**Drone-catching multirotor: product brief**

**Who and why**
- Police, airport guards and armed forces must remove small intruding drones without dropping wreckage on people.
- We need an unmanned multirotor that finds a drone, nets it and carries it down.
- Crews buy from us directly, with training. They work from a van, far from a workshop.

**Goals**
- Two shots per flight. Carry a catch of 2 kg.
- Let go of either net separately in flight.
- Hover for 20 minutes before a catch.
- Full thrust at least 1.4 times the weight with a catch.
- One person unfolds it and changes its energy supply without tools.

**Limits**
- Under 25 kg in the air, catch included.
- Over the turning rotors: 2.1 m wide, 1.7 m long.
- Stowed with rotors fitted: 0.7 x 1.0 m of floor, 1.25 m high.

**Must carry (issued equipment)**
- Two gas net launchers: barrel 50 mm, muzzle thread M24 x 1.5, 500 N recoil. Their nets have tethers with steel rings.
- Spinning lidar, 72 mm across, four M3 on a 40 mm square; scanning radar, 160 x 88 mm; stereo camera, 90 x 24 mm.

**Loads**
- Tether snatch of 120 N, from straight down to 60 degrees astern.
- Hard landing: 190 N upward on any foot.

**Safety**
- Motors can be stopped at the aircraft and by radio.
- No single fault may fire a net.

**Use and service**
- Outdoors, including light rain.
- A leg bent in a landing is changed in the field with hand tools.

**Business**
- 120 aircraft a year.
- A premium product: reliability and flight time come before cost, but tooling must suit this volume.

---

## What the brief asks of the airframe

I budget 18 kg at take-off. Adding up the pieces gives about 19.7 kg, still to be weighed, so I size for that, and for 21.7 kg with a catch. Three loads shape the structure: 85 N of thrust at each arm tip, 500 N of recoil below the body, and 190 N on a foot far outboard.

## Main choices

| Choice | Taken | Alternative, and why it loses |
|---|---|---|
| Rotors | Four of 711 mm (28 inch), 1.59 m² of disc | Six in a regular hexagon fit the 1.7 m length only up to about 570 mm, 1.53 m². Two more arms with rotors add 2.8 kg. With all six stiffened that is 24 kg even without a parachute, 26 with a catch, and hover falls to about 18 minutes |
| Arm fold | Upward | Downward, a rotor 424 mm from the fold meets the ground, 302 mm below the arm. Swung back, the front motor needs 474 mm, and the rear fold is 388 mm away |
| Batteries | Two packs upright in a tail well | Flat between the decks, a 64 mm pack does not enter the 56 mm gap |
| Net release | One sliding bolt for both rings | A ring 10 mm off a servo's shaft puts 120 N x 10 mm = 1.2 N m on a servo rated at 0.7 |

Four rotors give up flight after a motor failure. I accept that for the flight time, but the aircraft must then come down on a parachute with a trigger of its own, which also stops the motors and for which I allow 1 kg. How low it still opens is to be tested.

The rotors stand in a trapezium, 1,144 mm apart in front and 932 behind, with 80 mm between the closest tips. The launchers hang below, pointing 15 degrees down, so the nets leave under the discs. The 4.7 kg of batteries sit 243 mm behind the rotors' centre and balance the nose sensors, computer and launchers.

## Power for 20 minutes

At 18 kg each rotor lifts 44 N, which ideally takes 1.19 kW for all four. At 55% overall efficiency, plus 0.1 kW for electronics, that is 2.27 kW. At 19.7 kg it is 2.6 kW. Two 22.2 V packs of 22 Ah in series would hold 977 Wh, and four fifths of that would last only 18 minutes. The packs are therefore of high-energy cells, 30 Ah in the same 2.35 kg and the same size. Together they hold 1,332 Wh, and four fifths of that lasts 1.066 kWh / 2.6 kW = 0.41 h, or 24.6 minutes. Such cells give less current: 5C, or 150 A.

## The moving axes

| Axis | Needs | Has |
|---|---|---|
| Rotor | An estimated 1.4 N m in hover at 18 kg; 1.4 x 85 / 44 = 2.7 at full thrust | Direct-drive motor, 2.5 N m rated, 3.2 peak; two 15 x 28 x 7 bearings |
| Fold | 85 N x 424 mm = 36 N m | Two 6 mm pins 44 mm apart, 820 N each; the lock pin is rated at 16 kN |
| Release | 20 N catch, friction 0.4 at ring and frame: 16 N on a 23 mm lever, 0.41 N m at full swing | Servo, 0.7 N m rated, 2 peak |

Full thrust exceeds the motor's continuous rating, so it is for bursts, and it needs a faster motor, as the check below shows.

## Arms that fold without losing their setting

The arm is a 35 x 1.5 tube. At the socket's mouth, where it is turned down to 34.47 mm, the thrust gives 85 N x 370 mm / 1,034 mm³ = 30 MPa. The tube is sized for stiffness: its own bending lifts the tip about 1 mm. Nylon plugs keep the clamps from crushing it. Dowels clock the stub, knuckle and motor mount, and a screw clocks the arm tube, so a motor stands upright without levelling.

The fold's floor stays 0.2 mm clear of the knuckle, so the two pins alone place the arm. Rubber pads take up their play. Moved to a third hole, the lock pin holds the arm upright.

## Recoil and landings in thin decks

Two 2.5 mm aluminium decks, 56 mm apart, form the body. Recoil acts about 90 mm below the lower deck and bends it with some 44 N m, at most half of it on either side of the launcher posts. The sheet beside its window and lead holes has only 77 mm³ of section modulus: 15 N m there would give about 200 MPa. Two 15 x 15 x 2 channels add about 390 mm³ and run to the arm roots.

Legs are 16 x 2.5 tube. At the socket, 190 N x 193 mm / 312 mm³ = 118 MPa. A knee ties each front leg to both decks. The arm stub leaves no room for one over a rear leg, so a 6 mm doubler backs its screws. I estimate 130 MPa in the deck there, to be tested.

## Letting go of one net

Each ring hangs in its own 4 mm slot on a 6 mm bolt, which the frame supports on both sides. Sliding the bolt 8 mm one way drops one ring; sliding it back the other way drops the second. The pull stays out of the servo. A snatch from 60 degrees astern puts 104 N x 44 mm = 4.6 N m on the frame's root, and a gusset stays it.

## Materials and processes at 120 a year

No piece repays a hard mould. Carbon plate and tube would be lighter; we work in aluminium because our shop has no carbon process, and the mass is the price.

| Pieces | Material | Process, and what it asks |
|---|---|---|
| Decks, motor, controller and payload plates | 6061-T6 | Laser, anodised; flat outlines |
| Clamps, folds, leg sockets, knees, release frame | 6061-T6 | Milled; open profiles, few set-ups |
| Arm tubes, posts, collars | 6061-T6 | Turned |
| Legs | 6061-T6 | Bent soft at 36 mm radius, then aged |
| Channels and well angles | 6063-T6 | Sawn and drilled stock |
| Sensor truss | 5052-H32 | Laser, one bend |
| Walls, hatches, tray, battery well | Phenolic laminate | Laser; tabs, bonding or screws |
| Battery lid | ABS | Vacuum formed; 3 degrees of draft on the skirt |
| Lidar wedge, launcher saddles, net cassettes | ASA | Filament printed |
| Hinge pins, tether bolt | 303 stainless | Turned |
| Bus bars | C360 brass | Sawn, drilled, tapped |

Motors, rotors, controllers, packs, servo, lock pins, rotor straps, connectors and fasteners are bought, and so are the avionics except the payload board.

## Wiring and safe stops

The motors can draw 140 A in all, through a main switch with a 150 A fuse to two stacked brass bars. Each arm's leads pass its fold in a stiff sleeve and lie loosely wound in the tube, so they pay out as it folds.

The tail safety switch and a radio channel stop the motors. The switch closes to stop, so a broken lead stops nothing in flight, but it leaves the switch dead: crews must try it before each flight. A launcher valve needs three switches in series: a locking toggle at the tail, a transistor armed by radio, and its own firing transistor. The autopilot rides on four 1 N/mm gel mounts; with about 0.17 kg on them it bounces at some 24 Hz, well under the rotors' 50 turns a second. Its fastest rocking, an estimated 44 Hz, comes too close: undamped, hover would magnify it 1 / ((50 / 44)² - 1) = 3.4 times. The mounts must move inward, and the result is to be tested.

## Assembly and service

Fittings and the battery well go on the lower deck first, then stubs and power wiring while the roof is off. The launcher module, avionics, walls and upper deck follow, then legs, arms, batteries and balanced rotors. The battery lid slides under three studs and is held by two hand screws. Two hatches reach the avionics tray and the computer; the main switch, bus bars and converter need the upper deck off.

## Check against the brief

- **Two shots, 2 kg catch, separate release:** met by layout; to be tested in flight.
- **20 minutes' hover:** to be tested. By the sum above it is 24.6 minutes at the counted mass. With the parachute and stiffer arms, 21.7 kg, it is 1.066 kWh / 2.96 kW = 0.36 h, or 21.6 minutes. That time and the packs' sag at 140 A are to be tested.
- **Thrust 1.4 times weight with a catch:** missed with the parachute and stiffer arms. At 85 N a rotor it would be 340 N / 213 N = 1.6, in bursts, or 340 N / 232 N = 1.47 with them, but that takes 70 turns a second. The motor reaches 67, which gives about 78 N a rotor: 313 N / 232 N = 1.35. A motor with more turns per volt must be chosen and its current worked out, then the thrust is to be tested, above all with nearly empty packs.
- **Under 25 kg:** to be weighed. The count is 21.7 kg with a catch, and 23.7 with the parachute and stiffer arms.
- **Size in flight:** met, 1,855 x 1,495 mm of 2,100 x 1,700.
- **Stowed size:** met, about 610 x 840 mm of 700 x 1,000, and 1,104 high of 1,250, with the rotors turned along their arms. A hook-and-loop strap on each arm holds them there, or a blade could swing out. In flight the strap is wound three times round the arm tube; its hold in the rotor's wash is to be tested.
- **No tools to unfold or change packs:** met; lock pins, straps, the lid's two screws and the battery plugs all work by hand.
- **Issued equipment:** met; all of it has seats: 50 mm bores and M24 x 1.5 collars for the launchers, four M3 on a 40 mm square for the lidar, and screwed mounts for the 160 x 88 radar and 90 x 24 camera.
- **Recoil, snatch and landing:** to be tested. The channels hold, as even the one nearer the shot, taking it all, would see 22 N m / 195 mm³ = 113 MPa against a yield of 170, and so do the legs, with 118 against 240; the printed saddles, release frame and rear deck are unproven and must be worked out before release.
- **Motor stops:** missed at the aircraft: a hand at the tail switch is between the turning rear rotors, 932 - 711 = 221 mm apart. A folding pull handle must bring the stop out behind them, clear of the tethers. The radio stop runs through the flight controller and is to be tested.
- **No net fired by a single fault:** met while the tail toggle is open. With it closed, the flight controller relays both the arming and the firing command, so one fault there could fire a net: missed. Missed also once the pilot arms the launchers, when one shorted firing transistor would fire its net. Each valve needs a second one in series, on its other lead, switched by a separate receiver with its own fire button, not the flight controller.
- **Light rain:** to be tested. The body is ventilated and open at the arm roots, which need shields, and the payload board needs a coating.
- **Leg change:** met, one cross bolt.
- **Cost:** not costed.

One more weak spot: with 0.9 kg at its tip, an arm's first bending frequency is near 50 Hz, about the rotor speed in hover. Balanced rotors are essential, and a vibration test comes before release. A chipped blade could still break an arm, so tube, fold and stub must all be stiffened, to lift that frequency clear of the rotor speed at full thrust, 50 x √(85 / 44) = 70 turns a second, yet below the two blades' beat in hover, 100 a second. I allow 1 kg for all four arms; their sizes are to be worked out.

The parachute, launcher circuit, stop handle, stiffer arms, faster motors, moved tray mounts and rain protection are not yet in the model that follows. Next:

1. Design them in; no release before that.
2. Get trial packs and time the hover, also before release.

design.py (build123d, millimetres) builds the pieces and their assembly, and ends with product, the parts list, where each made piece names the folder of its shop programs. Its other words: bodies: what moves as one, the first standing still; joins: how the copies of a body hold; joints: a tree, each at 0 in the pose drawn; after: joints that move first; holds_by: the pair that keeps a setting, or hand, or load; stops: copies that meet at the end of a range; loops: pins that close a linkage; followers: pushed along until they touch; cables: drawn only; order: each copy with the way it comes from, and how far; show: about six seconds of the product at work; comes_out: pulls right out; along: threaded on before the wire is fixed; carries: the load of its use; yearly: how many are made in a year; spec: the ratings, loads, sizes and flows of such a product; drives: what moves each axis; tools: tool points with their payload; balances: it walks, flies, swims or balances. Part 1 of 4:

FILE: design.py
"""Net-capture quadcopter: four folding arms, a battery bay in the tail, a sensor head in the nose and two net launchers below."""

import math
from functools import cache

from build123d import *


# ---- Rotor axes: front right, front left, rear left, rear right
ARM_Z = 302
FRONT_X, REAR_X, MOTOR_Y = 572, 466, 392
FRONT_SWEEP, REAR_SWEEP = 17, 40
CORNERS = ("front right", "front left", "rear left", "rear right")
BLADE_ANGLES = (20, 65, 100, 96)

# ---- Arm; stations are measured inward from the rotor axis
TUBE_D, TUBE_WALL, TUBE_PAST = 35, 1.5, 38
PLUG_D, PLUG_BORE, PLUG_L = 31.7, 28, 76
SEAT_D, SEAT_PLAY, SEAT_L = 34.5, 0.03, 43  # the tube's end is turned to fit the socket
CLAMP_GAP = 0.6
TIP_W, TIP_H, TIP_T, TIP_AT, TIP_BOLT = 52, 24, 8, 33, 21.5
DOWEL_D, DOWEL_HOLE, SHORT_DOWEL, LONG_DOWEL = 3, 3.1, 8, 14  # dowels clock stub, knuckle and motor mount, so that the motor stands upright
TIP_PLATE_L, MOTOR_PLATE_T, ESC_PLATE_T = 76, 3, 2
MOTOR_PCD, ROTOR_PCD, ROTOR_PILOT = 40, 23, 10
MOTOR_D, MOTOR_H = 100, 48
ESC_L, ESC_W, ESC_H, ESC_AT, ESC_HOLES = 80, 34, 21, 4, (40, 24)
CLIP_AT, CLIP_W, PHASE_D, PHASE_OUT = 84, 3.6, 3, TUBE_D / 2 + 4  # the motor's leads cross the tube in a clip
STRAP_AT, STRAP_W, STRAP_WOUND = 200, 20, 3.6  # holds the rotor along the folded arm; in flight it is wound three times round the tube
HUB_D, HUB_T, CAP_D, CAP_T = 40, 6, 33, 2
# radius, chord, pitch angle, thickness, height of the chord's middle
BLADE = ((14, 27, 0, 5, 3), (26, 31, 2, 5, 3.4), (40, 37, 10, 5, 4.6), (56, 48, 19, 5, 4.6), (80, 62, 22, 5, 0), (115, 69, 18, 4.6, -0.5),
         (175, 63, 12, 4, 3), (235, 51, 9, 3.2, 6), (295, 38, 7, 2.4, 9), (335, 26, 6, 1.8, 11), (350, 16, 6, 1.3, 12), (355.5, 7, 6, 1, 12))

# ---- Fold
FOLD_AT, FOLD_RANGE = 424, 90
FOLD_H, FOLD_PIN_Z, FOLD_EAR, FOLD_PIN_D = 58, 22, 7, 6
KNUCKLE_W, COLLAR_D, COLLAR_L, KNUCKLE_FLOOR, CABLE_BORE = 41, 40, 39, 9, 26
SOCKET_W, SOCKET_END, SOCKET_SLOT, SOCKET_FLOOR = 50, 54, 41.2, 12
PINCH_AT, PINCH_Z, SLIT_W, SLIT_Z = 39, 23.5, 1.5, 16
POCKET_W, POCKET_DEPTH, POCKET_R, TOP_POCKET, BOTTOM_POCKET = 38, 7, 5.5, (12, 31), (12, 49)
CLOCK_AT, CLOCK_HOLE, KNUCKLE_DOWEL_AT = 31, 3.2, 26
FORK_FLOOR = FOLD_EAR + 0.2  # clear of the knuckle's face, so that the two pins alone place the arm
FOLD_PADS, FOLD_PAD, FOLD_PAD_POCKET = ((12, -21.5), (-12, -21.5)), (10, 8.4, 3), (11, 2.2)  # squeezed 0.6, they take up the pins' play the way the thrust does
SLEEVE_D, SLEEVE_Z, SLEEVE_END = 10, -5, 85  # a stiff sleeve, held in the stub and sliding in the arm, keeps the leads out of the closing fold
PARK_R = 14  # from the hinge to the holes that take the lock pin when the arm is folded
WAY_D, WAY_Z, WAY_BREAK = 18, -6, 1  # the leads pass the knuckle below that pin
KNUCKLE_R, EAR_R, PIN_LEAD_IN = 8, 3, 0.3
HINGE_D, HINGE_HEAD_D, HINGE_HEAD_T, HINGE_L = 5.95, 10, 2, SOCKET_W + 0.2
LOCK_GRIP, LOCK_TIP, LOCK_BALL, LOCK_OVER_BALLS = SOCKET_W, 7, 2.2, 7  # ball lock pin 6 x 50
LOCK_SHOULDER, LOCK_HANDLE, LOCK_BUTTON, LOCK_PULL = (10, 2), (18, 13), (6, 5.5), LOCK_GRIP + 4
BUTTON_SUNK, BUTTON_TRAVEL, BALL_TRAVEL, BALL_AT = 2, 2.5, 0.6, LOCK_GRIP + LOCK_BALL / 2
LOCK_STEM, STEM_GRIP = (6, 6.5), 0.04  # the handle is fast on the stem
TAB_T, TAB_W, TAB_REACH = 0.8, 7, 9  # the pin's lanyard ends in a tab under the clocking screw
STUB_L, STUB_WALL, BOND_GAP = 100, 2.5, 0.2
ROOT_W, ROOT_T, ROOT_AT, ROOT_BOLT = 56, 10, (477, 527), 22.5
ROOT_THREAD, TIP_THREAD, HINGE_THREAD = 12, 10, (9, 12)
CAP_SCREW, CAP_THREAD, CAP_RECESS = 12, (8.8, 10.5), (8, 8)
TUBE_L = FOLD_AT - SOCKET_FLOOR + TUBE_PAST
TIP_DOWEL_AT, STUB_DOWELS_AT = FOLD_AT - SOCKET_FLOOR - TIP_AT, (KNUCKLE_DOWEL_AT - KNUCKLE_FLOOR, ROOT_AT[0] - FOLD_AT - KNUCKLE_FLOOR)  # along each tube

# ---- Fuselage
DECK_T, DECK_GAP, HALF_W, NOSE_HALF_W = 2.5, 56, 85, 60
FLOOR, ROOF = ARM_Z - DECK_GAP / 2, ARM_Z + DECK_GAP / 2
UNDER, TOP = FLOOR - DECK_T, ROOF + DECK_T
TAIL_Y, WING_Y, NECK_Y, CHIN_Y, BROW_Y, NOSE_Y, NOSE_TIP_W = -326, 163, 292, 440, 478, 504, 72
WING_AT, WING_HALF_W = 470, 30
POST_D, POST_THREAD, POST_DEPTH, POST_BREAK = 8, 9, 11, 0.3
TAIL_POST, BAY_POST, WAIST_POST, WING_POST, NECK_POST, NOSE_POST = (80, -321), (80, -126), (80, -6), (80, 166), (55, 288), (55, 430)
ROOT_PANEL_END = (122, 223.5)
PANEL_T, PANEL_PLAY, TAB_L = 2, 0.4, 12
HATCH_Y, HATCH_HOLE, NOSE_HATCH_HOLE, HATCH_LAP, HATCH_R, HATCH_T = 100, (116, 200), (90, 104), 10, 4, 2
HATCH_SCREWS, NOSE_HATCH_SCREWS = [(x, y) for x in (-63, 63) for y in (-90, 0, 90)], (60, 114)
HATCH_TOP = TOP + HATCH_T
DECK_WINDOWS = ((100, 64, 30), (218, 64, 36), (364, 48, 56))  # y, width, length
GRILLE = (5, 9, 4)  # slots, pitch, width
LEAD_HOLE, ALTIMETER_LEAD_HOLE, NOSE_GROMMET_X, GROMMET_D = (68, 100), (28, -50), 28, 16  # the leads pass with their plugs on
STRINGER_X, STRINGER_Y, STRINGER_W, STRINGER_T = 50, (-36, 230), 15, 2  # two channels carry the launchers' recoil to the arm roots
STRINGER_BOLT_Y, STRINGER_L = (-28, 28, 128, 222), STRINGER_Y[1] - STRINGER_Y[0]

# ---- Battery bay
WELL_Y, WELL_W, WELL_L, WELL_Z = -243, 146, 116, 145
ANGLE_W, HANGER_W, ANGLE_T = 10, 12, 1.5
WELL_BOX = (WELL_W - 2 * ANGLE_T, WELL_L - 2 * ANGLE_T)  # over the panels
WELL_FLOOR = WELL_Z + ANGLE_T + PANEL_T
WELL_TOP = FLOOR + 6  # the panels line the opening in the deck
WELL_H, CORNER_L, HANGER_L, SIDE_HANGER_L = WELL_TOP - WELL_FLOOR, UNDER - WELL_Z - ANGLE_W, WELL_W - 2 * ANGLE_W, WELL_L - 2 * ANGLE_W
HANGER_BOLT_X, HANGER_BOLT_OUT, SIDE_BOLT_Y, SIDE_BOLT_OUT = (-57, -19, 19, 57), 7.5, (-40, 0, 40), 4.5
WELL_BOLTS = [(x, side * (WELL_BOX[1] / 2 + HANGER_BOLT_OUT)) for x in HANGER_BOLT_X for side in (-1, 1)]
WELL_SIDE_BOLTS = [(side * (WELL_BOX[0] / 2 + SIDE_BOLT_OUT), y) for y in SIDE_BOLT_Y for side in (-1, 1)]
PACK, PACK_X, PACK_LOOP, PACK_LOOP_Y = (64, 91, 200), 32, (48, 12, 18), 12
END_LINER, SIDE_LINER = (12, 100, 10), (12, 100, 6)  # narrow strips of foam, which let a hand lift a pack and leave it room to swell
PACK_TOP = WELL_FLOOR + PACK[2]
LID_Y, LID_HALF_W, LID_H, LID_WALL, LID_CORNER_R, LID_EDGE_R, LID_RIDGE_R = (-308, -92), 77, 67, 2.1, 7, 5, 60
LID_DRAFT = 1.4  # 3 degrees on the skirt
LID_ROWS = ((0, LID_HALF_W, *LID_Y), (25, LID_HALF_W - LID_DRAFT, LID_Y[0] + LID_DRAFT, LID_Y[1] - LID_DRAFT), (70, 64, -299, -115))  # height, half width, rear, front
LID_TAIL_H, LID_RIDGE_Y, LID_FLANGE = 48, -181, 12
LID_STUDS, LID_SLOT, LID_SLIDE = [(x, LID_Y[0] - LID_FLANGE / 2) for x in (-45, 0, 45)], 6.4, 11.5  # the rear flange slides under three studs
STUD_SHOULDER, STUD_HEAD, STUD_THREAD = (6, 2.4), (9.5, 2), 6
LID_TONGUE_W, LID_TONGUE_Y, LID_TONGUE_R, LID_LATCHES = 68, -62, 4, ((22, -72), (-22, -72))  # two captive screws, turned by hand, hold the front
LATCH_HOLE, LATCH_PILOT, LATCH_FERRULE, LATCH_KNOB, LATCH_THREAD = 6.4, 6.3, (12, 7), (16, 6), 5.5
PAD_Y, PAD_L, PAD_T, PAD_SQUEEZE = -267, 34, 20, 3
SOCKET_XY, SOCKET_BODY, SOCKET_EARS = (54, -153), (13, 26), 36  # QS8 sockets; they stand on posts, so that the roof lifts off over them
SOCKET_FLANGE, SOCKET_CUPS, POLE, BATTERY_PLUG_H = (16, 45, 5), 10, 6.5, 22

# ---- Legs and side rails
LEG_X, LEG_Y, LEG_SPLAY, LEG_LEAN = 85, (201, -71), 24, 45
LEG_D, LEG_WALL, LEG_DROP, KNEE_Z, FOOT_T = 16, 2.5, 10.5, 31, 3
LEG_R = 36
LEG_START, LEG_HELD, LEG_BOLT_AT, LEG_BORE, LEG_HOLE = 12, 40, 36, 16.2, 4.2
LEG_THREAD = (11, 13.5)
LEG_SOCKET_W, LEG_PAD, LEG_PAD_T, LEG_SCREWS, LEG_SOCKET_R = 21, 24, 17, (-17, -3), 6.5
BRACE_T, BRACE_HEEL, BRACE_FOOT_H, BRACE_UPRIGHT, BRACE_R = 10, -23, 13, (5, 20), 3.5  # ties each front leg to both decks
BRACE_SCREW = sum(BRACE_UPRIGHT) / 2
DOUBLER_T, DOUBLER_R, DOUBLER_PLAY = 6, 3, 0.5  # backs each rear leg's screws, and spreads their pull to the two root saddles beside it
DOUBLER_L = ROOT_AT[1] - ROOT_AT[0] - ROOT_T - 2 * DOUBLER_PLAY
RAIL_X, RAIL_Z, RAIL_D, RAIL_WALL, RAIL_Y, RAIL_PAST = 99, 273, 12, 1.5, (-20, 150), 7
BRACKET_T, BRACKET_EYE, BRACKET_FOOT, BRACKET_SCREWS, BRACKET_R = 10, 10, 43, (26, 37), 3.5
RAIL_L, RAIL_BORE = RAIL_Y[1] - RAIL_Y[0] + 2 * RAIL_PAST, RAIL_D + 0.2

# ---- Power and avionics
SWITCH_Y, SWITCH, SWITCH_HOLES = -146, (64, 44, 22), (52, 32)
SWITCH_LEDGE, TERMINALS, TERMINAL_BOSS = (16, 12), ((9, -13.5), (-9, -13.5)), (13, 1)
BAR_Y, BAR, BAR_BASE, BAR_POST_L, BAR_COVER = -38, (25, 54, 6), (30, 76, 10), 15, (60, 76, 2)  # minus lies over plus, far from the compass
BAR_MAIN, BAR_FIXINGS, BAR_LUGS, BASE_FIXINGS = -20, (-9, 23), [(x, y) for y in (1, 13) for x in (6, -6)], (20, 66)
BASE_THREAD, BAR_STOREY = (6.8, 7.6), BAR_BASE[2] + BAR_POST_L
SUPPLY_Y, SUPPLY, SUPPLY_HOLES = 50, (36, 22, 12), (26, 0)
TRAY_Y, TRAY, TRAY_POSTS, TRAY_POST_L, BUFFER_H = 100, (80, 192, 2), (64, 176), 20, 10
TRAY_Z = FLOOR + TRAY_POST_L + BUFFER_H
AUTOPILOT_Y, AUTOPILOT, AUTOPILOT_HOLES = 53, (46, 62, 16), (34, 50)
BOARD_Y, BOARD, BOARD_HOLES, BOARD_POST_L = 141, (76, 76, 1.6), (67, 67), 8
BOARD_Z = TRAY_Z + TRAY[2] + BOARD_POST_L
CONVERTER_Y, CONVERTER, CONVERTER_HOLES = 275, (58, 50, 20), (46, 38)
COMPUTER_Y, COMPUTER, COMPUTER_HOLES = 364, (84, 92, 40), (68, 76)
RADIO_Y, RADIO, RADIO_HOLES = 264, (52, 64, 18), (40, 52)
RECEIVER_Y, RECEIVER, RECEIVER_HOLES = -112, (36, 22, 9), (26, 0)
MASTER_Y, MASTER_Z, PUSH_HOLE, PUSH_DEPTH = 152, 318, 12.4, 16
SAFETY_Y, SAFETY_Z, ARMING_Z = -303, 290, 316  # both are reached from behind the tail, away from the muzzles
TOGGLE_CASE, TOGGLE_BUSH, TOGGLE_HOLE, TOGGLE_LEVER = (7.9, 13.2, 9.7), (6, 9), 6.2, 13

# ---- Antennas and sensors
GNSS_Y, GNSS_PCD, STUB_AERIAL_Y = 95, 22, 59
WHIP_Y, WHIP_Z, WHIP_REACH, WHIP_L = 19, 305, 29, 246
WHIP_WAYS = ((-24, 31), (150, 79))  # bearing and droop, right and left
LIGHT, LIGHT_BODY = (14, 8), (11, 6)
ALTIMETER_Y, ALTIMETER, ALTIMETER_HOLES, ALTIMETER_DROP = -88, (40, 48, 31), (24, 0), 20
ALTIMETER_SEAM_AT, SEAM = 11, (0.8, 0.5)
HEAD_PITCH = 10
LIDAR_Y, LIDAR_RISE, LIDAR_D, LIDAR_HOLES = 465, 9.5, 72, (40, 40)
WEDGE_EARS, WEDGE_HOLES = (98, 46, 4), (86, 32)
TRUSS_W, TRUSS_H, TRUSS_T, TRUSS_R, TRUSS_Y = 186, 70, 2.5, 3, 442
TRUSS_BAR, TRUSS_SIDE, TRUSS_HEAD, TRUSS_SILL = 9, 14, 8, 22
TRUSS_LEDGE, TRUSS_TONGUE, TRUSS_BOLTS = 8, (88, 28), [(x, -21) for x in (-32, 0, 32)]
RADAR, RADAR_GAP, RADAR_SCREWS = (160, 38, 88), 22, ((-72, -38), (0, -12), (72, -38))
RADAR_DIMPLES, RADAR_DIMPLE = (3, 22), (6, 2)  # count and pitch; diameter and depth
CAMERA, CAMERA_Z, CAMERA_GAP, CAMERA_SCREW_X = (90, 24, 24), -59, 30, (-22.5, 22.5)

# ---- Sockets of the bought units: the unit, its wall, the place along that wall, the height over its base, and the plug
PLUGS, PLUG_IN, PLUG_OUT, PLUG_GRIP = {"Signal plug": (6, 4), "Power plug": (10, 6), "Arm plug": (16, 8), "Phase plug": (20, 8)}, 3.5, 3, 0.05
PORTS = {
    **{f"{corner} motor": ("Flight controller", corner.split()[1], 15 if "front" in corner else -15, 6, "Signal plug") for corner in CORNERS},
    **{port: ("Flight controller", wall, along, height, "Signal plug") for port, wall, along, height in (
        ("payload", "front", 6, 12), ("companion", "front", 12, 4), ("position", "front", -5, 12), ("first supply", "front", -10, 4),
        ("control", "rear", -17, 11.5), ("height", "rear", 17, 11.5), ("light", "rear", -17, 5), ("battery", "rear", 17, 5))},
    **{port: ("Computer", wall, along, height, plug) for port, wall, along, height, plug in (
        ("computer supply", "rear", 0, 28, "Power plug"), ("autopilot", "rear", 10, 28, "Signal plug"), ("network", "rear", -14, 28, "Signal plug"),
        ("lidar", "front", NOSE_GROMMET_X, 30.6, "Power plug"), ("camera", "front", NOSE_GROMMET_X, 24.6, "Signal plug"),
        ("radar", "front", -NOSE_GROMMET_X, 28, "Power plug"))},
    "converter in": ("Converter", "rear", -21, 6, "Power plug"),
    "converter out": ("Converter", "rear", 19, 8, "Power plug"),
    **{port: ("Power switch", wall, along, height, plug) for port, wall, along, height, plug in (
        ("tap", "front", -21, 6, "Power plug"), ("autopilot tap", "front", 21, 6, "Power plug"), ("master", "front", -21, 13.5, "Signal plug"),
        ("sense", "front", 21, 13.5, "Signal plug"), ("stop", "left", 0, 6, "Signal plug"))},
    "supply in": ("Autopilot supply", "rear", 10, 6, "Power plug"),
    "supply out": ("Autopilot supply", "front", -10, 6, "Signal plug"),
    "motor power": ("Speed controller", "right", -5, 9, "Arm plug"),
    "throttle": ("Speed controller", "right", 9, 9, "Signal plug"),
    "phases": ("Speed controller", "left", 0, 9, "Phase plug"),
    "radio supply": ("Radio", "front", -19, 9, "Signal plug"),
    "radio data": ("Radio", "rear", -14, 7, "Signal plug"),
    "receiver": ("Receiver", "rear", -12, 5, "Signal plug"),
    "altimeter": ("Altimeter", "rear", 14, 12, "Signal plug"),
}

# ---- Launchers; stations are measured along the barrel from its rear cap
LAUNCHER_X, LAUNCHER_Y, LAUNCHER_Z, LAUNCHER_DIP = 73, 62, 199, 15
BARREL_D, BREECH_D, BREECH_AT, MUZZLE_AT, MUZZLE_THREAD, MUZZLE_PITCH = 50, 54, (14, 36), 122, 24, 1.5
RING_D, RING_L, RING_BREAK, NUT_AF, NUT_L, CASSETTE_PCD = 54, 16, 0.5, 45, 14, 36
CASSETTE_AT = MUZZLE_AT + RING_L + NUT_L
CASSETTE_REAR, CASSETTE_MOUTH, CASSETTE_L, CASSETTE_R, CASSETTE_WALL, CASSETTE_FLOOR = 78, 88, 93, 7, 2, 4
COVER_T, COVER_GRIP, COVER_NOTCH, COLLAR_THREAD = 5, 1.6, 5, (8, 10)
CASSETTE_LIP, BREECH_EYE_AT, BREECH_EYE_OUT, BREECH_EYE = (1.5, 4), 31, 33, (11, 6, 2)
THUMB_AT, THUMB_L, THUMB_HEAD, THUMB_COLLAR = RING_L + 5.5, 16, (16, 3.5), (8, 6)  # a screw in the collar keeps the net cartridge from turning
SADDLE_AT, SADDLE_W, SADDLE_L, SADDLE_PINCH, SADDLE_RECESS = 36.5, 58, 44, 34, 8
SADDLE_SCREWS = [(x, y) for x in (-18, 18) for y in (121, 150)]
PAYLOAD_T, PAYLOAD_POST_D, PAYLOAD_POST_L, PAYLOAD_POST_Y = 4, 10, 18, (85, 170)
PAYLOAD_WINDOW_Y, PAYLOAD_WINDOW = 140, (76, 46)
PAYLOAD_POSTS = [(x, y) for x in (-STRINGER_X, STRINGER_X) for y in PAYLOAD_POST_Y]
PAYLOAD_EDGE = ((28, 14), (28, 60), (58, 78), (58, 110), (104, 110), (104, 161), (58, 178))
PAYLOAD_Z = UNDER - PAYLOAD_POST_L - PAYLOAD_T

# ---- Tether release: one bolt carries both nets' rings, each in a slot of the frame. Slid to one side it drops the far ring and keeps the near one.
# Sizes are from the servo's shaft; the bolt bears the catch on both sides of each slot, and the servo only slides it
RELEASE_Y, RELEASE_HANG, FRAME_T, FRAME_R = 36, 21, 14, 3
RELEASE_Z = PAYLOAD_Z - RELEASE_HANG
BOLT_D, BOLT_BORE, BOLT_L, BOLT_DROP, BOLT_TRAVEL = 6, 6.1, 39, 23, 8
RING_X, RING_SLOT, RING_SLOT_TOP, RING_SLOT_R, PIN_SLOT = 14, 4, 10 - BOLT_DROP, 1.5, 3.2
FRAME_HALF_W, FRAME_LEFT, FRAME_SHOULDER, FRAME_FOOT = 26, -40, -12, -BOLT_DROP - 7
FRAME_FRONT, FRAME_SCREW_X = FRAME_T - 5, (-20, 0, 20)
LEVER_T, LEVER_HUB, LEVER_W, LEVER_BORE, LEVER_REACH = 3, 22, 7.2, 6.5, BOLT_DROP + 1.5
RELEASE_SWING = math.degrees(math.atan2(BOLT_TRAVEL, BOLT_DROP))
HORN_PCD, HORN_TOP = 14, 17.5  # standard servo with a 25-tooth disc horn
SERVO, SERVO_OFF, SERVO_HOLES, SERVO_EAR_T = (40.4, 20, 36.7), 10.1, (49.5, 10), 2.5
SERVO_WINDOW = (42, 21)  # the servo goes in horn first, so that its lead stays outside
RELEASE_T, RELEASE_X, RELEASE_SCREW_Y, RELEASE_TIE_Z, RELEASE_THREAD = 6, 22, (30, 70), -10, (7, 8.5)
RELEASE_EDGE = ((FRAME_FRONT, RELEASE_HANG), (FRAME_FRONT, -16), (46, -16), (80, 8), (80, RELEASE_HANG))
RELEASE_WINDOW = ((24, -9), (44, -9), (70, 9), (24, 9))
TETHER_RING_D, TETHER_WIRE, RING_FALL = 19, 3, 25

# ---- Screw threads: pitch, and the medium and fine clearance holes of ISO 273
PITCH = {3: 0.5, 4: 0.7, 5: 0.8}
CLEAR, CLOSE = {3: 3.4, 4: 4.5, 5: 5.5}, {3: 3.2, 4: 4.3}
CLINCH_HOLE, CLINCH_BODY = {3: 4.2, 4: 5.4}, {3: (6.3, 1.5), 4: (7.9, 2)}
INSERT_HOLE, INSERT_DEPTH, SMA_HOLE, LEAD_IN = 5, 10, 6.5, 0.5

RISING = (Align.CENTER, Align.CENTER, Align.MIN)
HANGING = (Align.CENTER, Align.CENTER, Align.MAX)
FLIP = Rot(180, 0, 0)
WALLS = {"front": (0, 1), "rear": (0, -1), "right": (1, 0), "left": (-1, 0)}
TO_X, FROM_X, TO_Y, FROM_Y = Rot(0, 90, 0), Rot(0, -90, 0), Rot(-90, 0, 0), Rot(90, 0, 0)  # turn +z that way


def sin(degrees):
    return math.sin(math.radians(degrees))


def cos(degrees):
    return math.cos(math.radians(degrees))


def grid(pitch, y=0):
    """The corners of a rectangular hole pattern; a pitch of 0 leaves one row."""
    return [(i * pitch[0] / 2, y + j * pitch[1] / 2) for j in ((-1, 1) if pitch[1] else (0,)) for i in (-1, 1)]


def circle(d, count=4, start=45):
    return [(d / 2 * cos(start + 360 * k / count), d / 2 * sin(start + 360 * k / count)) for k in range(count)]


def both(*points):
    """Each point and its twin on the left side."""
    return [(side * x, y) for x, y in points for side in (1, -1)]


def mirrored(right):
    """A closed outline from its right half."""
    return [*right, *[(-x, y) for x, y in reversed(right)]]


def spot(frame, *point):
    return (frame * Pos(*point)).position


def plan(places):
    return [(place.position.X, place.position.Y) for place in places]


# ---- Frames of the sub-assemblies
ARMS = [Pos(FRONT_X, MOTOR_Y, ARM_Z) * Rot(0, 0, FRONT_SWEEP), Pos(-FRONT_X, MOTOR_Y, ARM_Z) * Rot(0, 0, 180 - FRONT_SWEEP),
        Pos(-REAR_X, -MOTOR_Y, ARM_Z) * Rot(0, 0, 180 + REAR_SWEEP), Pos(REAR_X, -MOTOR_Y, ARM_Z) * Rot(0, 0, -REAR_SWEEP)]
SIDES = (1, -1, -1, 1)
FOLDS = [arm * Pos(-FOLD_AT, 0, 0) for arm in ARMS]
LOCKS = [fold * Pos(0, side * SOCKET_W / 2, -FOLD_PIN_Z) * Rot(-90 * side, 0, 0) for fold, side in zip(FOLDS, SIDES)]
MOTORS = [arm * Pos(0, 0, TIP_H + MOTOR_PLATE_T) for arm in ARMS]
BELLS = [Pos(motor.position) * Rot(0, 0, angle) for motor, angle in zip(MOTORS, BLADE_ANGLES)]
ROOT_BOLTS, CAP_SCREWS = (plan(arm * Pos(-at, y, 0) for arm in ARMS for at in ROOT_AT for y in (-out, out)) for out in (ROOT_BOLT, CAP_SCREW))
LEGS = [Pos(side * LEG_X, y, UNDER) * Rot(0, 0, bearing)
        for side, y, bearing in zip(SIDES, (LEG_Y[0], LEG_Y[0], LEG_Y[1], LEG_Y[1]), (LEG_SPLAY, 180 - LEG_SPLAY, 180 + LEG_SPLAY, -LEG_SPLAY))]
LEG_AXIS = Pos(0, 0, -LEG_DROP) * Rot(0, 180 - LEG_LEAN, 0)  # in a leg's frame; z runs down the leg
LEG_REACH = (UNDER - LEG_DROP - KNEE_Z) * sin(LEG_LEAN) / cos(LEG_LEAN)
BRACKETS = [Pos(side * RAIL_X, y, RAIL_Z) * Rot(0, 0, 90 - 90 * side) for side in (1, -1) for y in RAIL_Y]
POSTS = both(TAIL_POST, BAY_POST, WAIST_POST, WING_POST, NECK_POST, NOSE_POST)
HATCH_NUTS = [(x, HATCH_Y + y) for x, y in HATCH_SCREWS] + grid(NOSE_HATCH_SCREWS, COMPUTER_Y)
CLINCH_NUTS = {3: [*HATCH_NUTS, *LID_STUDS, *grid(WEDGE_HOLES, LIDAR_Y)], 4: LID_LATCHES}
SOCKET_POSTS = [(x, y + side * SOCKET_EARS / 2) for x, y in both(SOCKET_XY) for side in (-1, 1)]
STRINGER_BOLTS = both(*[(STRINGER_X, y) for y in STRINGER_BOLT_Y])
LEAD_HOLES = [*both(LEAD_HOLE), ALTIMETER_LEAD_HOLE]
BRACES = [leg * Pos(0, 0, DECK_T) for leg in LEGS[:2]]
DOUBLER_SEAT = Pos(-sum(ROOT_AT) / 2, 0, (DOUBLER_T - DECK_GAP) / 2)
DOUBLERS = [ARMS[2] * DOUBLER_SEAT * FLIP, ARMS[3] * DOUBLER_SEAT]  # the left one is the right one turned over
DOUBLER_HOLES = plan(DOUBLERS[1].inverse() * LEGS[3] * Pos(x, 0, 0) for x in LEG_SCREWS)
PANELS = {"Tail panel": [both(TAIL_POST)], "Nose panel": [both(NOSE_POST)[::-1]],
          **{name: list(zip(both(a), both(b))) for name, a, b in (("Root panel", WING_POST, ROOT_PANEL_END), ("Cheek panel", NECK_POST, NOSE_POST))},
          "Bay panel": [(TAIL_POST, BAY_POST)], "Left bay panel": [(both(TAIL_POST)[1], both(BAY_POST)[1])],
          "Right waist panel": [(WAIST_POST, WING_POST)], "Left waist panel": [(both(WAIST_POST)[1], both(WING_POST)[1])]}
TRUSS = Pos(0, TRUSS_Y, UNDER)
WEB = Pos(0, (TRUSS_R + TRUSS_T) * cos(HEAD_PITCH), (TRUSS_R + TRUSS_T) * (sin(HEAD_PITCH) - 1)) * Rot(HEAD_PITCH, 0, 0)  # the truss's front face
HEAD = TRUSS * WEB
LIDAR_SEAT = Pos(0, 0, LIDAR_RISE) * Rot(HEAD_PITCH, 0, 0)
LIDAR = Pos(0, LIDAR_Y, TOP) * LIDAR_SEAT
LAUNCHERS = [Pos(side * LAUNCHER_X, LAUNCHER_Y, LAUNCHER_Z) * Rot(90 - LAUNCHER_DIP, 0, 0) * Rot(0, 180, 0) for side in (1, -1)]  # z along the barrel, y up
SADDLE_TOP = LAUNCHERS[0].inverse() * Pos(LAUNCHER_X, 0, PAYLOAD_Z)
RELEASE = Pos(0, RELEASE_Y, RELEASE_Z)
SERVO_SEAT = Location(Plane((0, FRAME_FRONT + SERVO_EAR_T, 0), x_dir=(-1, 0, 0), z_dir=(0, -1, 0)))  # the shaft points aft, and y down
SERVO_AT = RELEASE * SERVO_SEAT
BOLT_AT = RELEASE * Pos(0, 0, -BOLT_DROP)
RELEASE_SCREWS = [(x, RELEASE_Y + FRAME_FRONT - FRAME_T / 2) for x in FRAME_SCREW_X] + [(RELEASE_X, RELEASE_Y + y) for y in RELEASE_SCREW_Y]
WHIPS = [Pos(side * (WAIST_POST[0] + PANEL_T / 2), WHIP_Y, WHIP_Z) * Rot(0, 90 * side, 0) for side in (1, -1)]


def panel_length(name):
    return math.dist(*PANELS[name][0]) - POST_D - 2 * PANEL_PLAY


def panel_frame(a, b):
    """x runs from post a to post b, y is up, and the panel's middle is the origin."""
    run = Vector(b[0] - a[0], b[1] - a[1])
    return Location(Plane(((a[0] + b[0]) / 2, (a[1] + b[1]) / 2, ARM_Z), x_dir=run, z_dir=run.cross(Vector(0, 0, 1))))


# ---- Features that many pieces share
@cache
def tapped(m, thread, depth):
    """A blind tapped hole below z = 0: the thread, the rest of the drilled hole and the drill's point."""
    core = (m - PITCH[m]) / 2
    with BuildPart() as hole:
        with BuildSketch(Plane.XZ):
            Polygon((0, 0), (0, -depth - core / math.tan(math.radians(59))), (core, -depth), (core, -thread), (m / 2, -thread), (m / 2, 0), align=None)
        revolve(axis=Axis.Z)
    return hole.part


def holes(points, d):
    with Locations(*points):
        Circle(d / 2, mode=Mode.SUBTRACT)


def tube(d, wall, length):
    with BuildPart() as piece:
        with BuildSketch():
            Circle(d / 2)
            Circle(d / 2 - wall, mode=Mode.SUBTRACT)
        extrude(amount=length)
    return piece.part


def turned(*profile):
    """A round piece about z from its half section of (radius, z)."""
    with BuildPart() as piece:
        with BuildSketch(Plane.XZ):
            Polygon(*profile, align=None)
        revolve(axis=Axis.Z)
    return piece.part


# ---- Fuselage
def deck_face(nose):
    """What both decks share: the outline with its four wings, the posts' holes and the slots for the panels' tabs."""
    (rear_back, rear_fore), (front_back, front_fore) = (plan(arm * Pos(-WING_AT, y, 0) for y in (-WING_HALF_W, WING_HALF_W)) for arm in (ARMS[3], ARMS[0]))
    slope = sin(REAR_SWEEP) / cos(REAR_SWEEP)
    right = [(HALF_W, TAIL_Y), (HALF_W, rear_back[1] - (rear_back[0] - HALF_W) / slope), rear_fore, (HALF_W, rear_fore[1] + (rear_fore[0] - HALF_W) * slope),
             (HALF_W, WING_Y), front_back, front_fore, (NOSE_HALF_W, NECK_Y), *nose]
    with BuildSketch() as deck:
        Polygon(*mirrored(right), align=None)
        fillet(deck.vertices(), POST_D / 2)
        holes(POSTS, CLEAR[3])
        for name, runs in PANELS.items():
            for a, b in runs:
                with Locations(Pos((a[0] + b[0]) / 2, (a[1] + b[1]) / 2) * Rot(0, 0, math.degrees(math.atan2(b[1] - a[1], b[0] - a[0])))):
                    with GridLocations(panel_length(name) / 2, 0, 2, 1):
                        Rectangle(TAB_L + PANEL_PLAY, PANEL_T + PANEL_PLAY, mode=Mode.SUBTRACT)
    return deck.sketch


def make_lower_deck():
    with BuildPart() as deck:
        with BuildSketch():
            add(deck_face([(NOSE_HALF_W, CHIN_Y)]))
            with Locations((0, WELL_Y)):
                RectangleRounded(WELL_BOX[0] + 1, WELL_BOX[1] + 1, 1, mode=Mode.SUBTRACT)
            for y, width, length in DECK_WINDOWS:
                with Locations((0, y)):
                    RectangleRounded(width, length, 8, mode=Mode.SUBTRACT)
            holes([(x, WELL_Y + y) for x, y in WELL_BOLTS + WELL_SIDE_BOLTS] + [(x, TRUSS_Y + y) for x, y in TRUSS_BOLTS], CLEAR[3])
            holes(plan(bracket * Pos(-x, 0, 0) for bracket in BRACKETS for x in BRACKET_SCREWS), CLEAR[3])
            holes(grid(SWITCH_HOLES, SWITCH_Y) + grid(CONVERTER_HOLES, CONVERTER_Y) + grid(COMPUTER_HOLES, COMPUTER_Y), CLEAR[3])
            holes(grid(TRAY_POSTS, TRAY_Y) + grid(ALTIMETER_HOLES, ALTIMETER_Y) + grid(BASE_FIXINGS, BAR_Y), CLEAR[3])
            holes(grid(SUPPLY_HOLES, SUPPLY_Y) + SOCKET_POSTS, CLEAR[3])
            holes(ROOT_BOLTS + PAYLOAD_POSTS + STRINGER_BOLTS, CLEAR[4])
            holes(plan(leg * Pos(x, 0, 0) for leg in LEGS for x in LEG_SCREWS), CLEAR[5])
            holes(LEAD_HOLES, GROMMET_D)
        extrude(amount=DECK_T)
    return deck.part


def upper_deck_face():
    with BuildSketch() as face:
        add(deck_face([(NOSE_HALF_W, BROW_Y), (NOSE_TIP_W / 2, NOSE_Y)]))
        with Locations((0, WELL_Y)):
            RectangleRounded(2 * PACK_X + PACK[0] + 8, PACK[1] + 8, 4, mode=Mode.SUBTRACT)
        for y, size in ((HATCH_Y, HATCH_HOLE), (COMPUTER_Y, NOSE_HATCH_HOLE)):
            with Locations((0, y)):
                RectangleRounded(*size, HATCH_R, mode=Mode.SUBTRACT)
        with Locations(*both(SOCKET_XY)):
            SlotOverall(SOCKET_FLANGE[1] + 1, SOCKET_FLANGE[0] + 1, rotation=90, mode=Mode.SUBTRACT)
        holes(CAP_SCREWS, CLEAR[4])
        holes(plan(brace * Pos(BRACE_SCREW, 0, 0) for brace in BRACES), CLEAR[5])
        holes(grid(RADIO_HOLES, RADIO_Y) + grid(RECEIVER_HOLES, RECEIVER_Y), CLEAR[3])
    return face.sketch


def make_upper_deck():
    with BuildPart() as deck:
        extrude(upper_deck_face(), amount=DECK_T, dir=(0, 0, 1))
        for m, points in CLINCH_NUTS.items():
            with Locations(*points):
                Hole(CLINCH_HOLE[m] / 2)
    return deck.part


def make_stringer():  # the front arms' leads lie in it
    with BuildPart() as stringer:
        with BuildSketch(Plane.YZ):
            Rectangle(STRINGER_W, STRINGER_W, align=(Align.CENTER, Align.MIN))
            with Locations((0, STRINGER_T)):
                Rectangle(STRINGER_W - 2 * STRINGER_T, STRINGER_W, align=(Align.CENTER, Align.MIN), mode=Mode.SUBTRACT)
        extrude(amount=STRINGER_L)
        with Locations(*[(y - STRINGER_Y[0], 0, 0) for y in STRINGER_BOLT_Y + PAYLOAD_POST_Y]):
            Hole(CLEAR[4] / 2)
    return stringer.part


def make_deck_post():
    with BuildPart() as post:
        Cylinder(POST_D / 2, DECK_GAP, align=RISING)
        chamfer(post.edges().filter_by(GeomType.CIRCLE), POST_BREAK)
        with Locations(Pos(0, 0, DECK_GAP), FLIP):
            add(tapped(3, POST_THREAD, POST_DEPTH), mode=Mode.SUBTRACT)
    return post.part


def panel(name, round_holes=(), window=None, vents=False):
    length = panel_length(name)
    with BuildPart() as piece:
        with BuildSketch():
            Rectangle(length, DECK_GAP - 0.3)
            with GridLocations(length / 2, 0, 2, 1):
                Rectangle(TAB_L, DECK_GAP + 2 * DECK_T - PANEL_PLAY)
            for x, y, d in round_holes:
                holes([(x, y)], d)
            if window:
                Rectangle(*window, mode=Mode.SUBTRACT)
            if vents:
                with GridLocations(GRILLE[1], 0, GRILLE[0], 1):
                    SlotOverall(DECK_GAP / 2, GRILLE[2], rotation=90, mode=Mode.SUBTRACT)
        extrude(amount=PANEL_T / 2, both=True)
    return piece.part


def waist_hole(y, z, d):
    return y - (WAIST_POST[1] + WING_POST[1]) / 2, z - ARM_Z, d


def make_tail_panel():
    return panel("Tail panel", window=(LIGHT_BODY[0] + PANEL_PLAY, LIGHT_BODY[1] + PANEL_PLAY))


def make_bay_panel():
    return panel("Bay panel")


def make_left_bay_panel():
    along = SAFETY_Y - (TAIL_POST[1] + BAY_POST[1]) / 2
    return panel("Left bay panel", [(along, SAFETY_Z - ARM_Z, PUSH_HOLE), (along, ARMING_Z - ARM_Z, TOGGLE_HOLE)])


def make_right_waist_panel():
    return panel("Right waist panel", [waist_hole(WHIP_Y, WHIP_Z, SMA_HOLE)])


def make_left_waist_panel():
    return panel("Left waist panel", [waist_hole(WHIP_Y, WHIP_Z, SMA_HOLE), waist_hole(MASTER_Y, MASTER_Z, PUSH_HOLE)])


def make_root_panel():
    return panel("Root panel")


def make_cheek_panel():
    return panel("Cheek panel", vents=True)  # the computer's air passes by the side walls, and the roof over it is shut


def make_nose_panel():
    return panel("Nose panel", [(x, 0, GROMMET_D) for x in (-NOSE_GROMMET_X, NOSE_GROMMET_X)])


def hatch_face(opening, screws):
    """A hatch laps its opening and sheds drips; the fuselage is ventilated, not sealed."""
    with BuildSketch() as face:
        RectangleRounded(*[size + 2 * HATCH_LAP for size in opening], HATCH_LAP)
        holes(screws, CLEAR[3])
    return face.sketch


def make_hatch():
    with BuildPart() as hatch:
        with BuildSketch():
            add(hatch_face(HATCH_HOLE, HATCH_SCREWS))
            holes([(x, GNSS_Y - HATCH_Y + y) for x, y in circle(GNSS_PCD, 3, 90)], CLEAR[3])
            holes([(0, y - HATCH_Y) for y in (GNSS_Y, STUB_AERIAL_Y)], SMA_HOLE)
        extrude(amount=HATCH_T)
    return hatch.part


def make_nose_hatch():  # the computer lifts out under it
    with BuildPart() as hatch:
        extrude(hatch_face(NOSE_HATCH_HOLE, grid(NOSE_HATCH_SCREWS)), amount=HATCH_T, dir=(0, 0, 1))
    return hatch.part


# ---- Battery bay
def board(width, length, thickness=PANEL_T):
    with BuildPart() as piece:
        with BuildSketch():
            Rectangle(width, length)
        extrude(amount=thickness)
    return piece.part


def make_well_floor():
    return board(*WELL_BOX)


def make_well_end_panel():
    return board(WELL_BOX[0], WELL_H)


def make_well_side_panel():
    return board(WELL_BOX[1] - 2 * PANEL_T, WELL_H)


def make_well_end_liner():  # grips the packs
    return board(*END_LINER)


def make_well_side_liner():
    return board(*SIDE_LINER)


def angle_bar(width, length, mitred=False):
    """An equal angle along x, with its corner on the axis and its legs toward +y and +z."""
    with BuildPart() as bar:
        with BuildSketch(Plane.YZ):
            Polygon((0, 0), (width, 0), (width, ANGLE_T), (ANGLE_T, ANGLE_T), (ANGLE_T, width), (0, width), align=None)
        extrude(amount=length / 2, both=True)
        if mitred:
            for side in (-1, 1):
                split(bisect_by=Plane((side * length / 2, 0, 0), z_dir=(side, 1, 0)), keep=Keep.BOTTOM)
    return bar.part


def make_well_corner():
    return angle_bar(ANGLE_W, CORNER_L)


def make_well_end_sill():
    return angle_bar(ANGLE_W, WELL_W, mitred=True)


def make_well_side_sill():
    return angle_bar(ANGLE_W, WELL_L, mitred=True)


def hanger(length, bolts, out):
    with BuildPart() as piece:
        add(angle_bar(HANGER_W, length))
        with Locations(*[(x, out, 0) for x in bolts]):
            Hole(CLEAR[3] / 2)
    return piece.part


def make_well_hanger():
    return hanger(HANGER_L, HANGER_BOLT_X, HANGER_BOLT_OUT)


def make_well_side_hanger():
    return hanger(SIDE_HANGER_L, SIDE_BOLT_Y, SIDE_BOLT_OUT)


def lid_body(inset):
    """The hood: upright walls, then walls that lean in, under a roof that falls toward the tail."""
    with BuildPart() as body:
        for z, half, rear, front in LID_ROWS:
            with BuildSketch(Plane.XY.offset(z)):
                with Locations((0, (rear + front) / 2)):
                    RectangleRounded(2 * (half - inset), front - rear - 2 * inset, LID_CORNER_R - inset)
        loft(ruled=True)
        with BuildSketch(Plane.YZ.shift_origin((0, 0, -inset))) as roof:
            Polygon((LID_Y[0] - 1, -1), (LID_Y[1] + 1, -1), (LID_Y[1] + 1, LID_H), (LID_RIDGE_Y, LID_H), (LID_Y[0] - 1, LID_TAIL_H), align=None)
            fillet([v for v in roof.vertices() if abs(v.X - LID_RIDGE_Y) < 0.01], LID_RIDGE_R)
        extrude(amount=HALF_W, both=True, mode=Mode.INTERSECT)
        crown = [e for e in body.edges() if e.bounding_box().min.Z > LID_ROWS[1][0] + 1]
        ridge = [e for e in crown if e.bounding_box().size.X > LID_H and LID_Y[0] + 20 < e.center().Y < LID_RIDGE_Y + 20]
        fillet([e for e in crown if e not in ridge], LID_EDGE_R - inset)
    return body.part


def lid_flange():
    front = LID_Y[1] + LID_FLANGE
    with BuildSketch() as flange:
        Polygon(*mirrored([(LID_HALF_W, LID_Y[0] - LID_FLANGE), (LID_HALF_W, front), (LID_TONGUE_W / 2, front), (LID_TONGUE_W / 2, LID_TONGUE_Y)]), align=None)
        fillet([v for v in flange.vertices() if abs(v.X) < LID_HALF_W - 1], LID_TONGUE_R)
        with Locations(*[(x, y - LID_FLANGE / 2) for x, y in LID_STUDS]):
            SlotCenterToCenter(LID_FLANGE, LID_SLOT, rotation=90, mode=Mode.SUBTRACT)
        holes(LID_LATCHES, LATCH_HOLE)
    return flange.sketch


def make_battery_lid():
    with BuildPart() as lid:
        add(lid_body(0))
        extrude(lid_flange(), amount=LID_WALL, dir=(0, 0, 1))
        add(lid_body(LID_WALL), mode=Mode.SUBTRACT)
    return lid.part


def make_battery_pad():
    slope = (LID_H - LID_TAIL_H) / (LID_RIDGE_Y - LID_Y[0] + 1)
    height = TOP + LID_H - LID_WALL - slope * (LID_RIDGE_Y - PAD_Y) - PACK_TOP + PAD_SQUEEZE
    with BuildPart() as pad:
        with BuildSketch():
            Polygon((-PAD_L / 2, 0), (PAD_L / 2, 0), (PAD_L / 2, height + slope * PAD_L / 2), (-PAD_L / 2, height - slope * PAD_L / 2), align=None)
        extrude(amount=PAD_T / 2, both=True)
    return pad.part


# ---- Arms
def clamp_half(width, height, thickness):
    """Half of a tube clamp above the tube's axis, which is x."""
    with BuildPart() as half:
        with BuildSketch(Plane.YZ) as face:
            with Locations((0, CLAMP_GAP / 2)):
                Rectangle(width, height - CLAMP_GAP / 2, align=(Align.CENTER, Align.MIN))
            chamfer(face.vertices().group_by(Axis.Y)[-1], 0.5)
            Circle(TUBE_D / 2, mode=Mode.SUBTRACT)
            chamfer([v for v in face.vertices().group_by(Axis.Y)[0] if abs(v.X) < TUBE_D / 2], 0.5)
        extrude(amount=thickness / 2, both=True)
    return half.part


def clamp_saddle(width, height, thickness, bolt_at, m, thread):
    """The half that is tapped from both faces: for its plate, and for the cap. Its crown is reamed for a dowel."""
    with BuildPart() as half:
        add(clamp_half(width, height, thickness))
        Hole(DOWEL_D / 2)
        with GridLocations(0, 2 * bolt_at, 1, 2):
            Hole((m - PITCH[m]) / 2)
            with Locations((0, 0, CLAMP_GAP / 2), (0, 0, height - thread)):
                Cylinder(m / 2, thread, align=RISING, mode=Mode.SUBTRACT)
    return half.part


def clamp_cap(width, height, thickness, bolt_at, m):
    with BuildPart() as half:
        add(clamp_half(width, height, thickness))
        with GridLocations(0, 2 * bolt_at, 1, 2):
            Hole(CLOSE[m] / 2)
    return half.part


ROOT_CLAMP, TIP_CLAMP = (ROOT_W, DECK_GAP / 2, ROOT_T, ROOT_BOLT, 4), (TIP_W, TIP_H, TIP_T, TIP_BOLT, 3)


def make_root_saddle():
    return clamp_saddle(*ROOT_CLAMP, ROOT_THREAD)


def make_root_cap():
    with BuildPart() as cap:
        add(clamp_cap(*ROOT_CLAMP))
        with Locations((0, 0, DECK_GAP / 2)):
            with GridLocations(0, 2 * ROOT_BOLT, 1, 2):
                Cylinder(CAP_RECESS[0] / 2, CAP_RECESS[1], align=HANGING, mode=Mode.SUBTRACT)
            with GridLocations(0, 2 * CAP_SCREW, 1, 2):
                add(tapped(4, *CAP_THREAD), mode=Mode.SUBTRACT)
    return cap.part


def make_tip_saddle():
    return clamp_saddle(*TIP_CLAMP, TIP_THREAD)


def make_tip_cap():
    return clamp_cap(*TIP_CLAMP)


TIP_HOLES = grid((2 * TIP_AT, 2 * TIP_BOLT))


def make_motor_plate():
    with BuildPart() as plate:
        with BuildSketch():
            RectangleRounded(TIP_PLATE_L, TIP_W + 1, 3)
            holes(TIP_HOLES, CLEAR[3])
            holes(circle(MOTOR_PCD), CLEAR[4])
            holes([(0, 0)], 24)  # reaches the motor's preload screw
        extrude(amount=MOTOR_PLATE_T)
    return plate.part


def make_controller_plate():
    with BuildPart() as plate:
        with BuildSketch():
            RectangleRounded(TIP_PLATE_L, TIP_W + 1, 3)
            holes(TIP_HOLES + [(x - ESC_AT, y) for x, y in grid(ESC_HOLES)], CLEAR[3])
            with Locations((-ESC_AT, 0)):
                RectangleRounded(26, 26, 5, mode=Mode.SUBTRACT)
        extrude(amount=ESC_PLATE_T)
    return plate.part


def make_rotor_cap():
    with BuildPart() as cap:
        with BuildSketch():
            Circle(CAP_D / 2)
            holes(circle(ROTOR_PCD), CLEAR[3])
        extrude(amount=CAP_T)
    return cap.part


def make_arm_tube():
    with BuildPart() as arm:
        r, inner, seat = TUBE_D / 2, TUBE_D / 2 - TUBE_WALL, (SEAT_D - SEAT_PLAY) / 2
        add(turned((inner, 0), (seat - PIN_LEAD_IN, 0), (seat, PIN_LEAD_IN), (seat, SEAT_L), (r, SEAT_L + LEAD_IN), (r, TUBE_L), (inner, TUBE_L)))
        with Locations(Pos(TUBE_D / 2, 0, CLOCK_AT - SOCKET_FLOOR) * TO_X):  # takes the tip of the clocking screw
            Cylinder(CLOCK_HOLE / 2, 3 * TUBE_WALL, mode=Mode.SUBTRACT)
        with Locations(Pos(0, 0, TIP_DOWEL_AT) * FROM_X):
            Cylinder(DOWEL_HOLE / 2, TUBE_D, align=RISING, mode=Mode.SUBTRACT)
    return arm.part


def make_stub_tube():
    with BuildPart() as stub:
        add(tube(TUBE_D, STUB_WALL, STUB_L))
        with Locations(*[Pos(0, 0, z) * FROM_X for z in STUB_DOWELS_AT]):
            Cylinder(DOWEL_HOLE / 2, TUBE_D, align=RISING, mode=Mode.SUBTRACT)
    return stub.part


def make_tube_plug():  # keeps the clamps from crushing the tube
    with BuildPart() as plug:
        add(tube(PLUG_D, (PLUG_D - PLUG_BORE) / 2, PLUG_L))
        chamfer([e for e in plug.edges().filter_by(GeomType.CIRCLE) if e.radius > PLUG_BORE / 2 + 1], LEAD_IN)
        with Locations(Pos(0, 0, CLOCK_AT - SOCKET_FLOOR) * TO_X):
            Cylinder(CLOCK_HOLE / 2, PLUG_D, align=RISING, mode=Mode.SUBTRACT)
    return plug.part


def bore(d, depth, chamfered=LEAD_IN):
    """A flat-bottomed seat below z = 0 with a lead-in chamfer."""
    return turned((0, 0), (0, -depth), (d / 2, -depth), (d / 2, -chamfered), (d / 2 + chamfered, 0))


def pin_mouths(piece):
    return [e for e in piece.edges().filter_by(GeomType.CIRCLE) if e.is_closed and abs(e.radius - FOLD_PIN_D / 2) < 0.01]


# Hinge, lock and parking holes: the lock holes line up when the arm is spread, the parking holes when it stands upright
KNUCKLE_PINS, SOCKET_PINS = ([(0, FOLD_PIN_Z), (0, -FOLD_PIN_Z), park] for park in ((0, FOLD_PIN_Z - PARK_R), (-PARK_R, FOLD_PIN_Z)))
EAR_TAIL, EAR_STEP = PARK_R + FOLD_EAR, FOLD_PIN_Z - FOLD_EAR

def make_fold_knuckle():
    with BuildPart() as knuckle:
        with BuildSketch(Plane.XZ) as head:
            Rectangle(2 * FOLD_EAR, FOLD_H)
            fillet(head.vertices().group_by(Axis.X)[-1].sort_by(Axis.Y)[-1], KNUCKLE_R)
            holes(KNUCKLE_PINS, FOLD_PIN_D)
        extrude(amount=KNUCKLE_W / 2, both=True)
        chamfer(pin_mouths(knuckle.part), PIN_LEAD_IN)
        with BuildSketch(Plane.YZ.offset(-FOLD_EAR)):
            Circle(COLLAR_D / 2)
        extrude(amount=-COLLAR_L)
        with Locations(Pos(-FOLD_EAR - COLLAR_L, 0, 0) * FROM_X):
            add(bore(TUBE_D + BOND_GAP, FOLD_EAR + COLLAR_L - KNUCKLE_FLOOR), mode=Mode.SUBTRACT)
        with Locations(Pos(FOLD_EAR, 0, WAY_Z) * TO_X):
            add(bore(WAY_D, FOLD_EAR + KNUCKLE_FLOOR, WAY_BREAK), mode=Mode.SUBTRACT)
        with Locations((-KNUCKLE_DOWEL_AT, 0, 0)):
            Cylinder(DOWEL_D / 2, COLLAR_D, align=HANGING, mode=Mode.SUBTRACT)
    return knuckle.part


def make_fold_socket():
    with BuildPart() as socket:
        with BuildSketch(Plane.XZ) as side:
            top = FOLD_H / 2
            Polygon((-FOLD_EAR, -top), (SOCKET_END, -top), (SOCKET_END, top), (-EAR_TAIL, top), (-EAR_TAIL, EAR_STEP), (-FOLD_EAR, EAR_STEP), align=None)
            fillet([v for v in side.vertices() if v.X < -PARK_R or v.X < 0 and v.Y < 0], EAR_R)
            holes(SOCKET_PINS, FOLD_PIN_D)
            holes([(PINCH_AT, PINCH_Z)], CLEAR[5])
        extrude(amount=SOCKET_W / 2, both=True)
        chamfer(pin_mouths(socket.part), PIN_LEAD_IN)
        with BuildSketch():
            flank = ((FORK_FLOOR, SOCKET_SLOT / 2), (LEAD_IN - EAR_TAIL, SOCKET_SLOT / 2), (-EAR_TAIL, SOCKET_SLOT / 2 + LEAD_IN))
            Polygon(*flank, *[(x, -y) for x, y in reversed(flank)], align=None)
        extrude(amount=FOLD_H, both=True, mode=Mode.SUBTRACT)
        with Locations(Pos(SOCKET_END, 0, 0) * TO_X):
            add(bore(SEAT_D, SOCKET_END - SOCKET_FLOOR), mode=Mode.SUBTRACT)
        with Locations(Pos(FORK_FLOOR, 0, 0) * FROM_X):
            add(bore(CABLE_BORE, SOCKET_FLOOR - FORK_FLOOR, WAY_BREAK), mode=Mode.SUBTRACT)
        with Locations(*[Pos(FORK_FLOOR, y, z) * TO_X for y, z in FOLD_PADS]):
            Cylinder(FOLD_PAD_POCKET[0] / 2, FOLD_PAD_POCKET[1], align=RISING, mode=Mode.SUBTRACT)
        for z, (start, end) in ((FOLD_H / 2, TOP_POCKET), (-FOLD_H / 2, BOTTOM_POCKET)):
            with BuildSketch(Plane.XY.offset(z)):
                with Locations(((start + end) / 2, 0)):
                    RectangleRounded(end - start, POCKET_W, POCKET_R)
            extrude(amount=POCKET_DEPTH, both=True, mode=Mode.SUBTRACT)
        with Locations((0, 0, SLIT_Z)):
            Box(2 * SOCKET_END, SLIT_W, FOLD_H, align=RISING, mode=Mode.SUBTRACT)
        with Locations((CLOCK_AT, 0, 0)):
            Cylinder(3 / 2, FOLD_H, align=HANGING, mode=Mode.SUBTRACT)
    return socket.part


def make_hinge_pin():
    with BuildPart() as pin:
        Cylinder(HINGE_HEAD_D / 2, HINGE_HEAD_T, align=RISING)
        Cylinder(HINGE_D / 2, HINGE_L, align=HANGING)
        ends = pin.edges().filter_by(GeomType.CIRCLE).sort_by(Axis.Z)
        chamfer([ends[0], ends[-1]], PIN_LEAD_IN)
        with Locations(Pos(0, 0, -HINGE_L) * FLIP):
            add(tapped(4, *HINGE_THREAD), mode=Mode.SUBTRACT)
    return pin.part
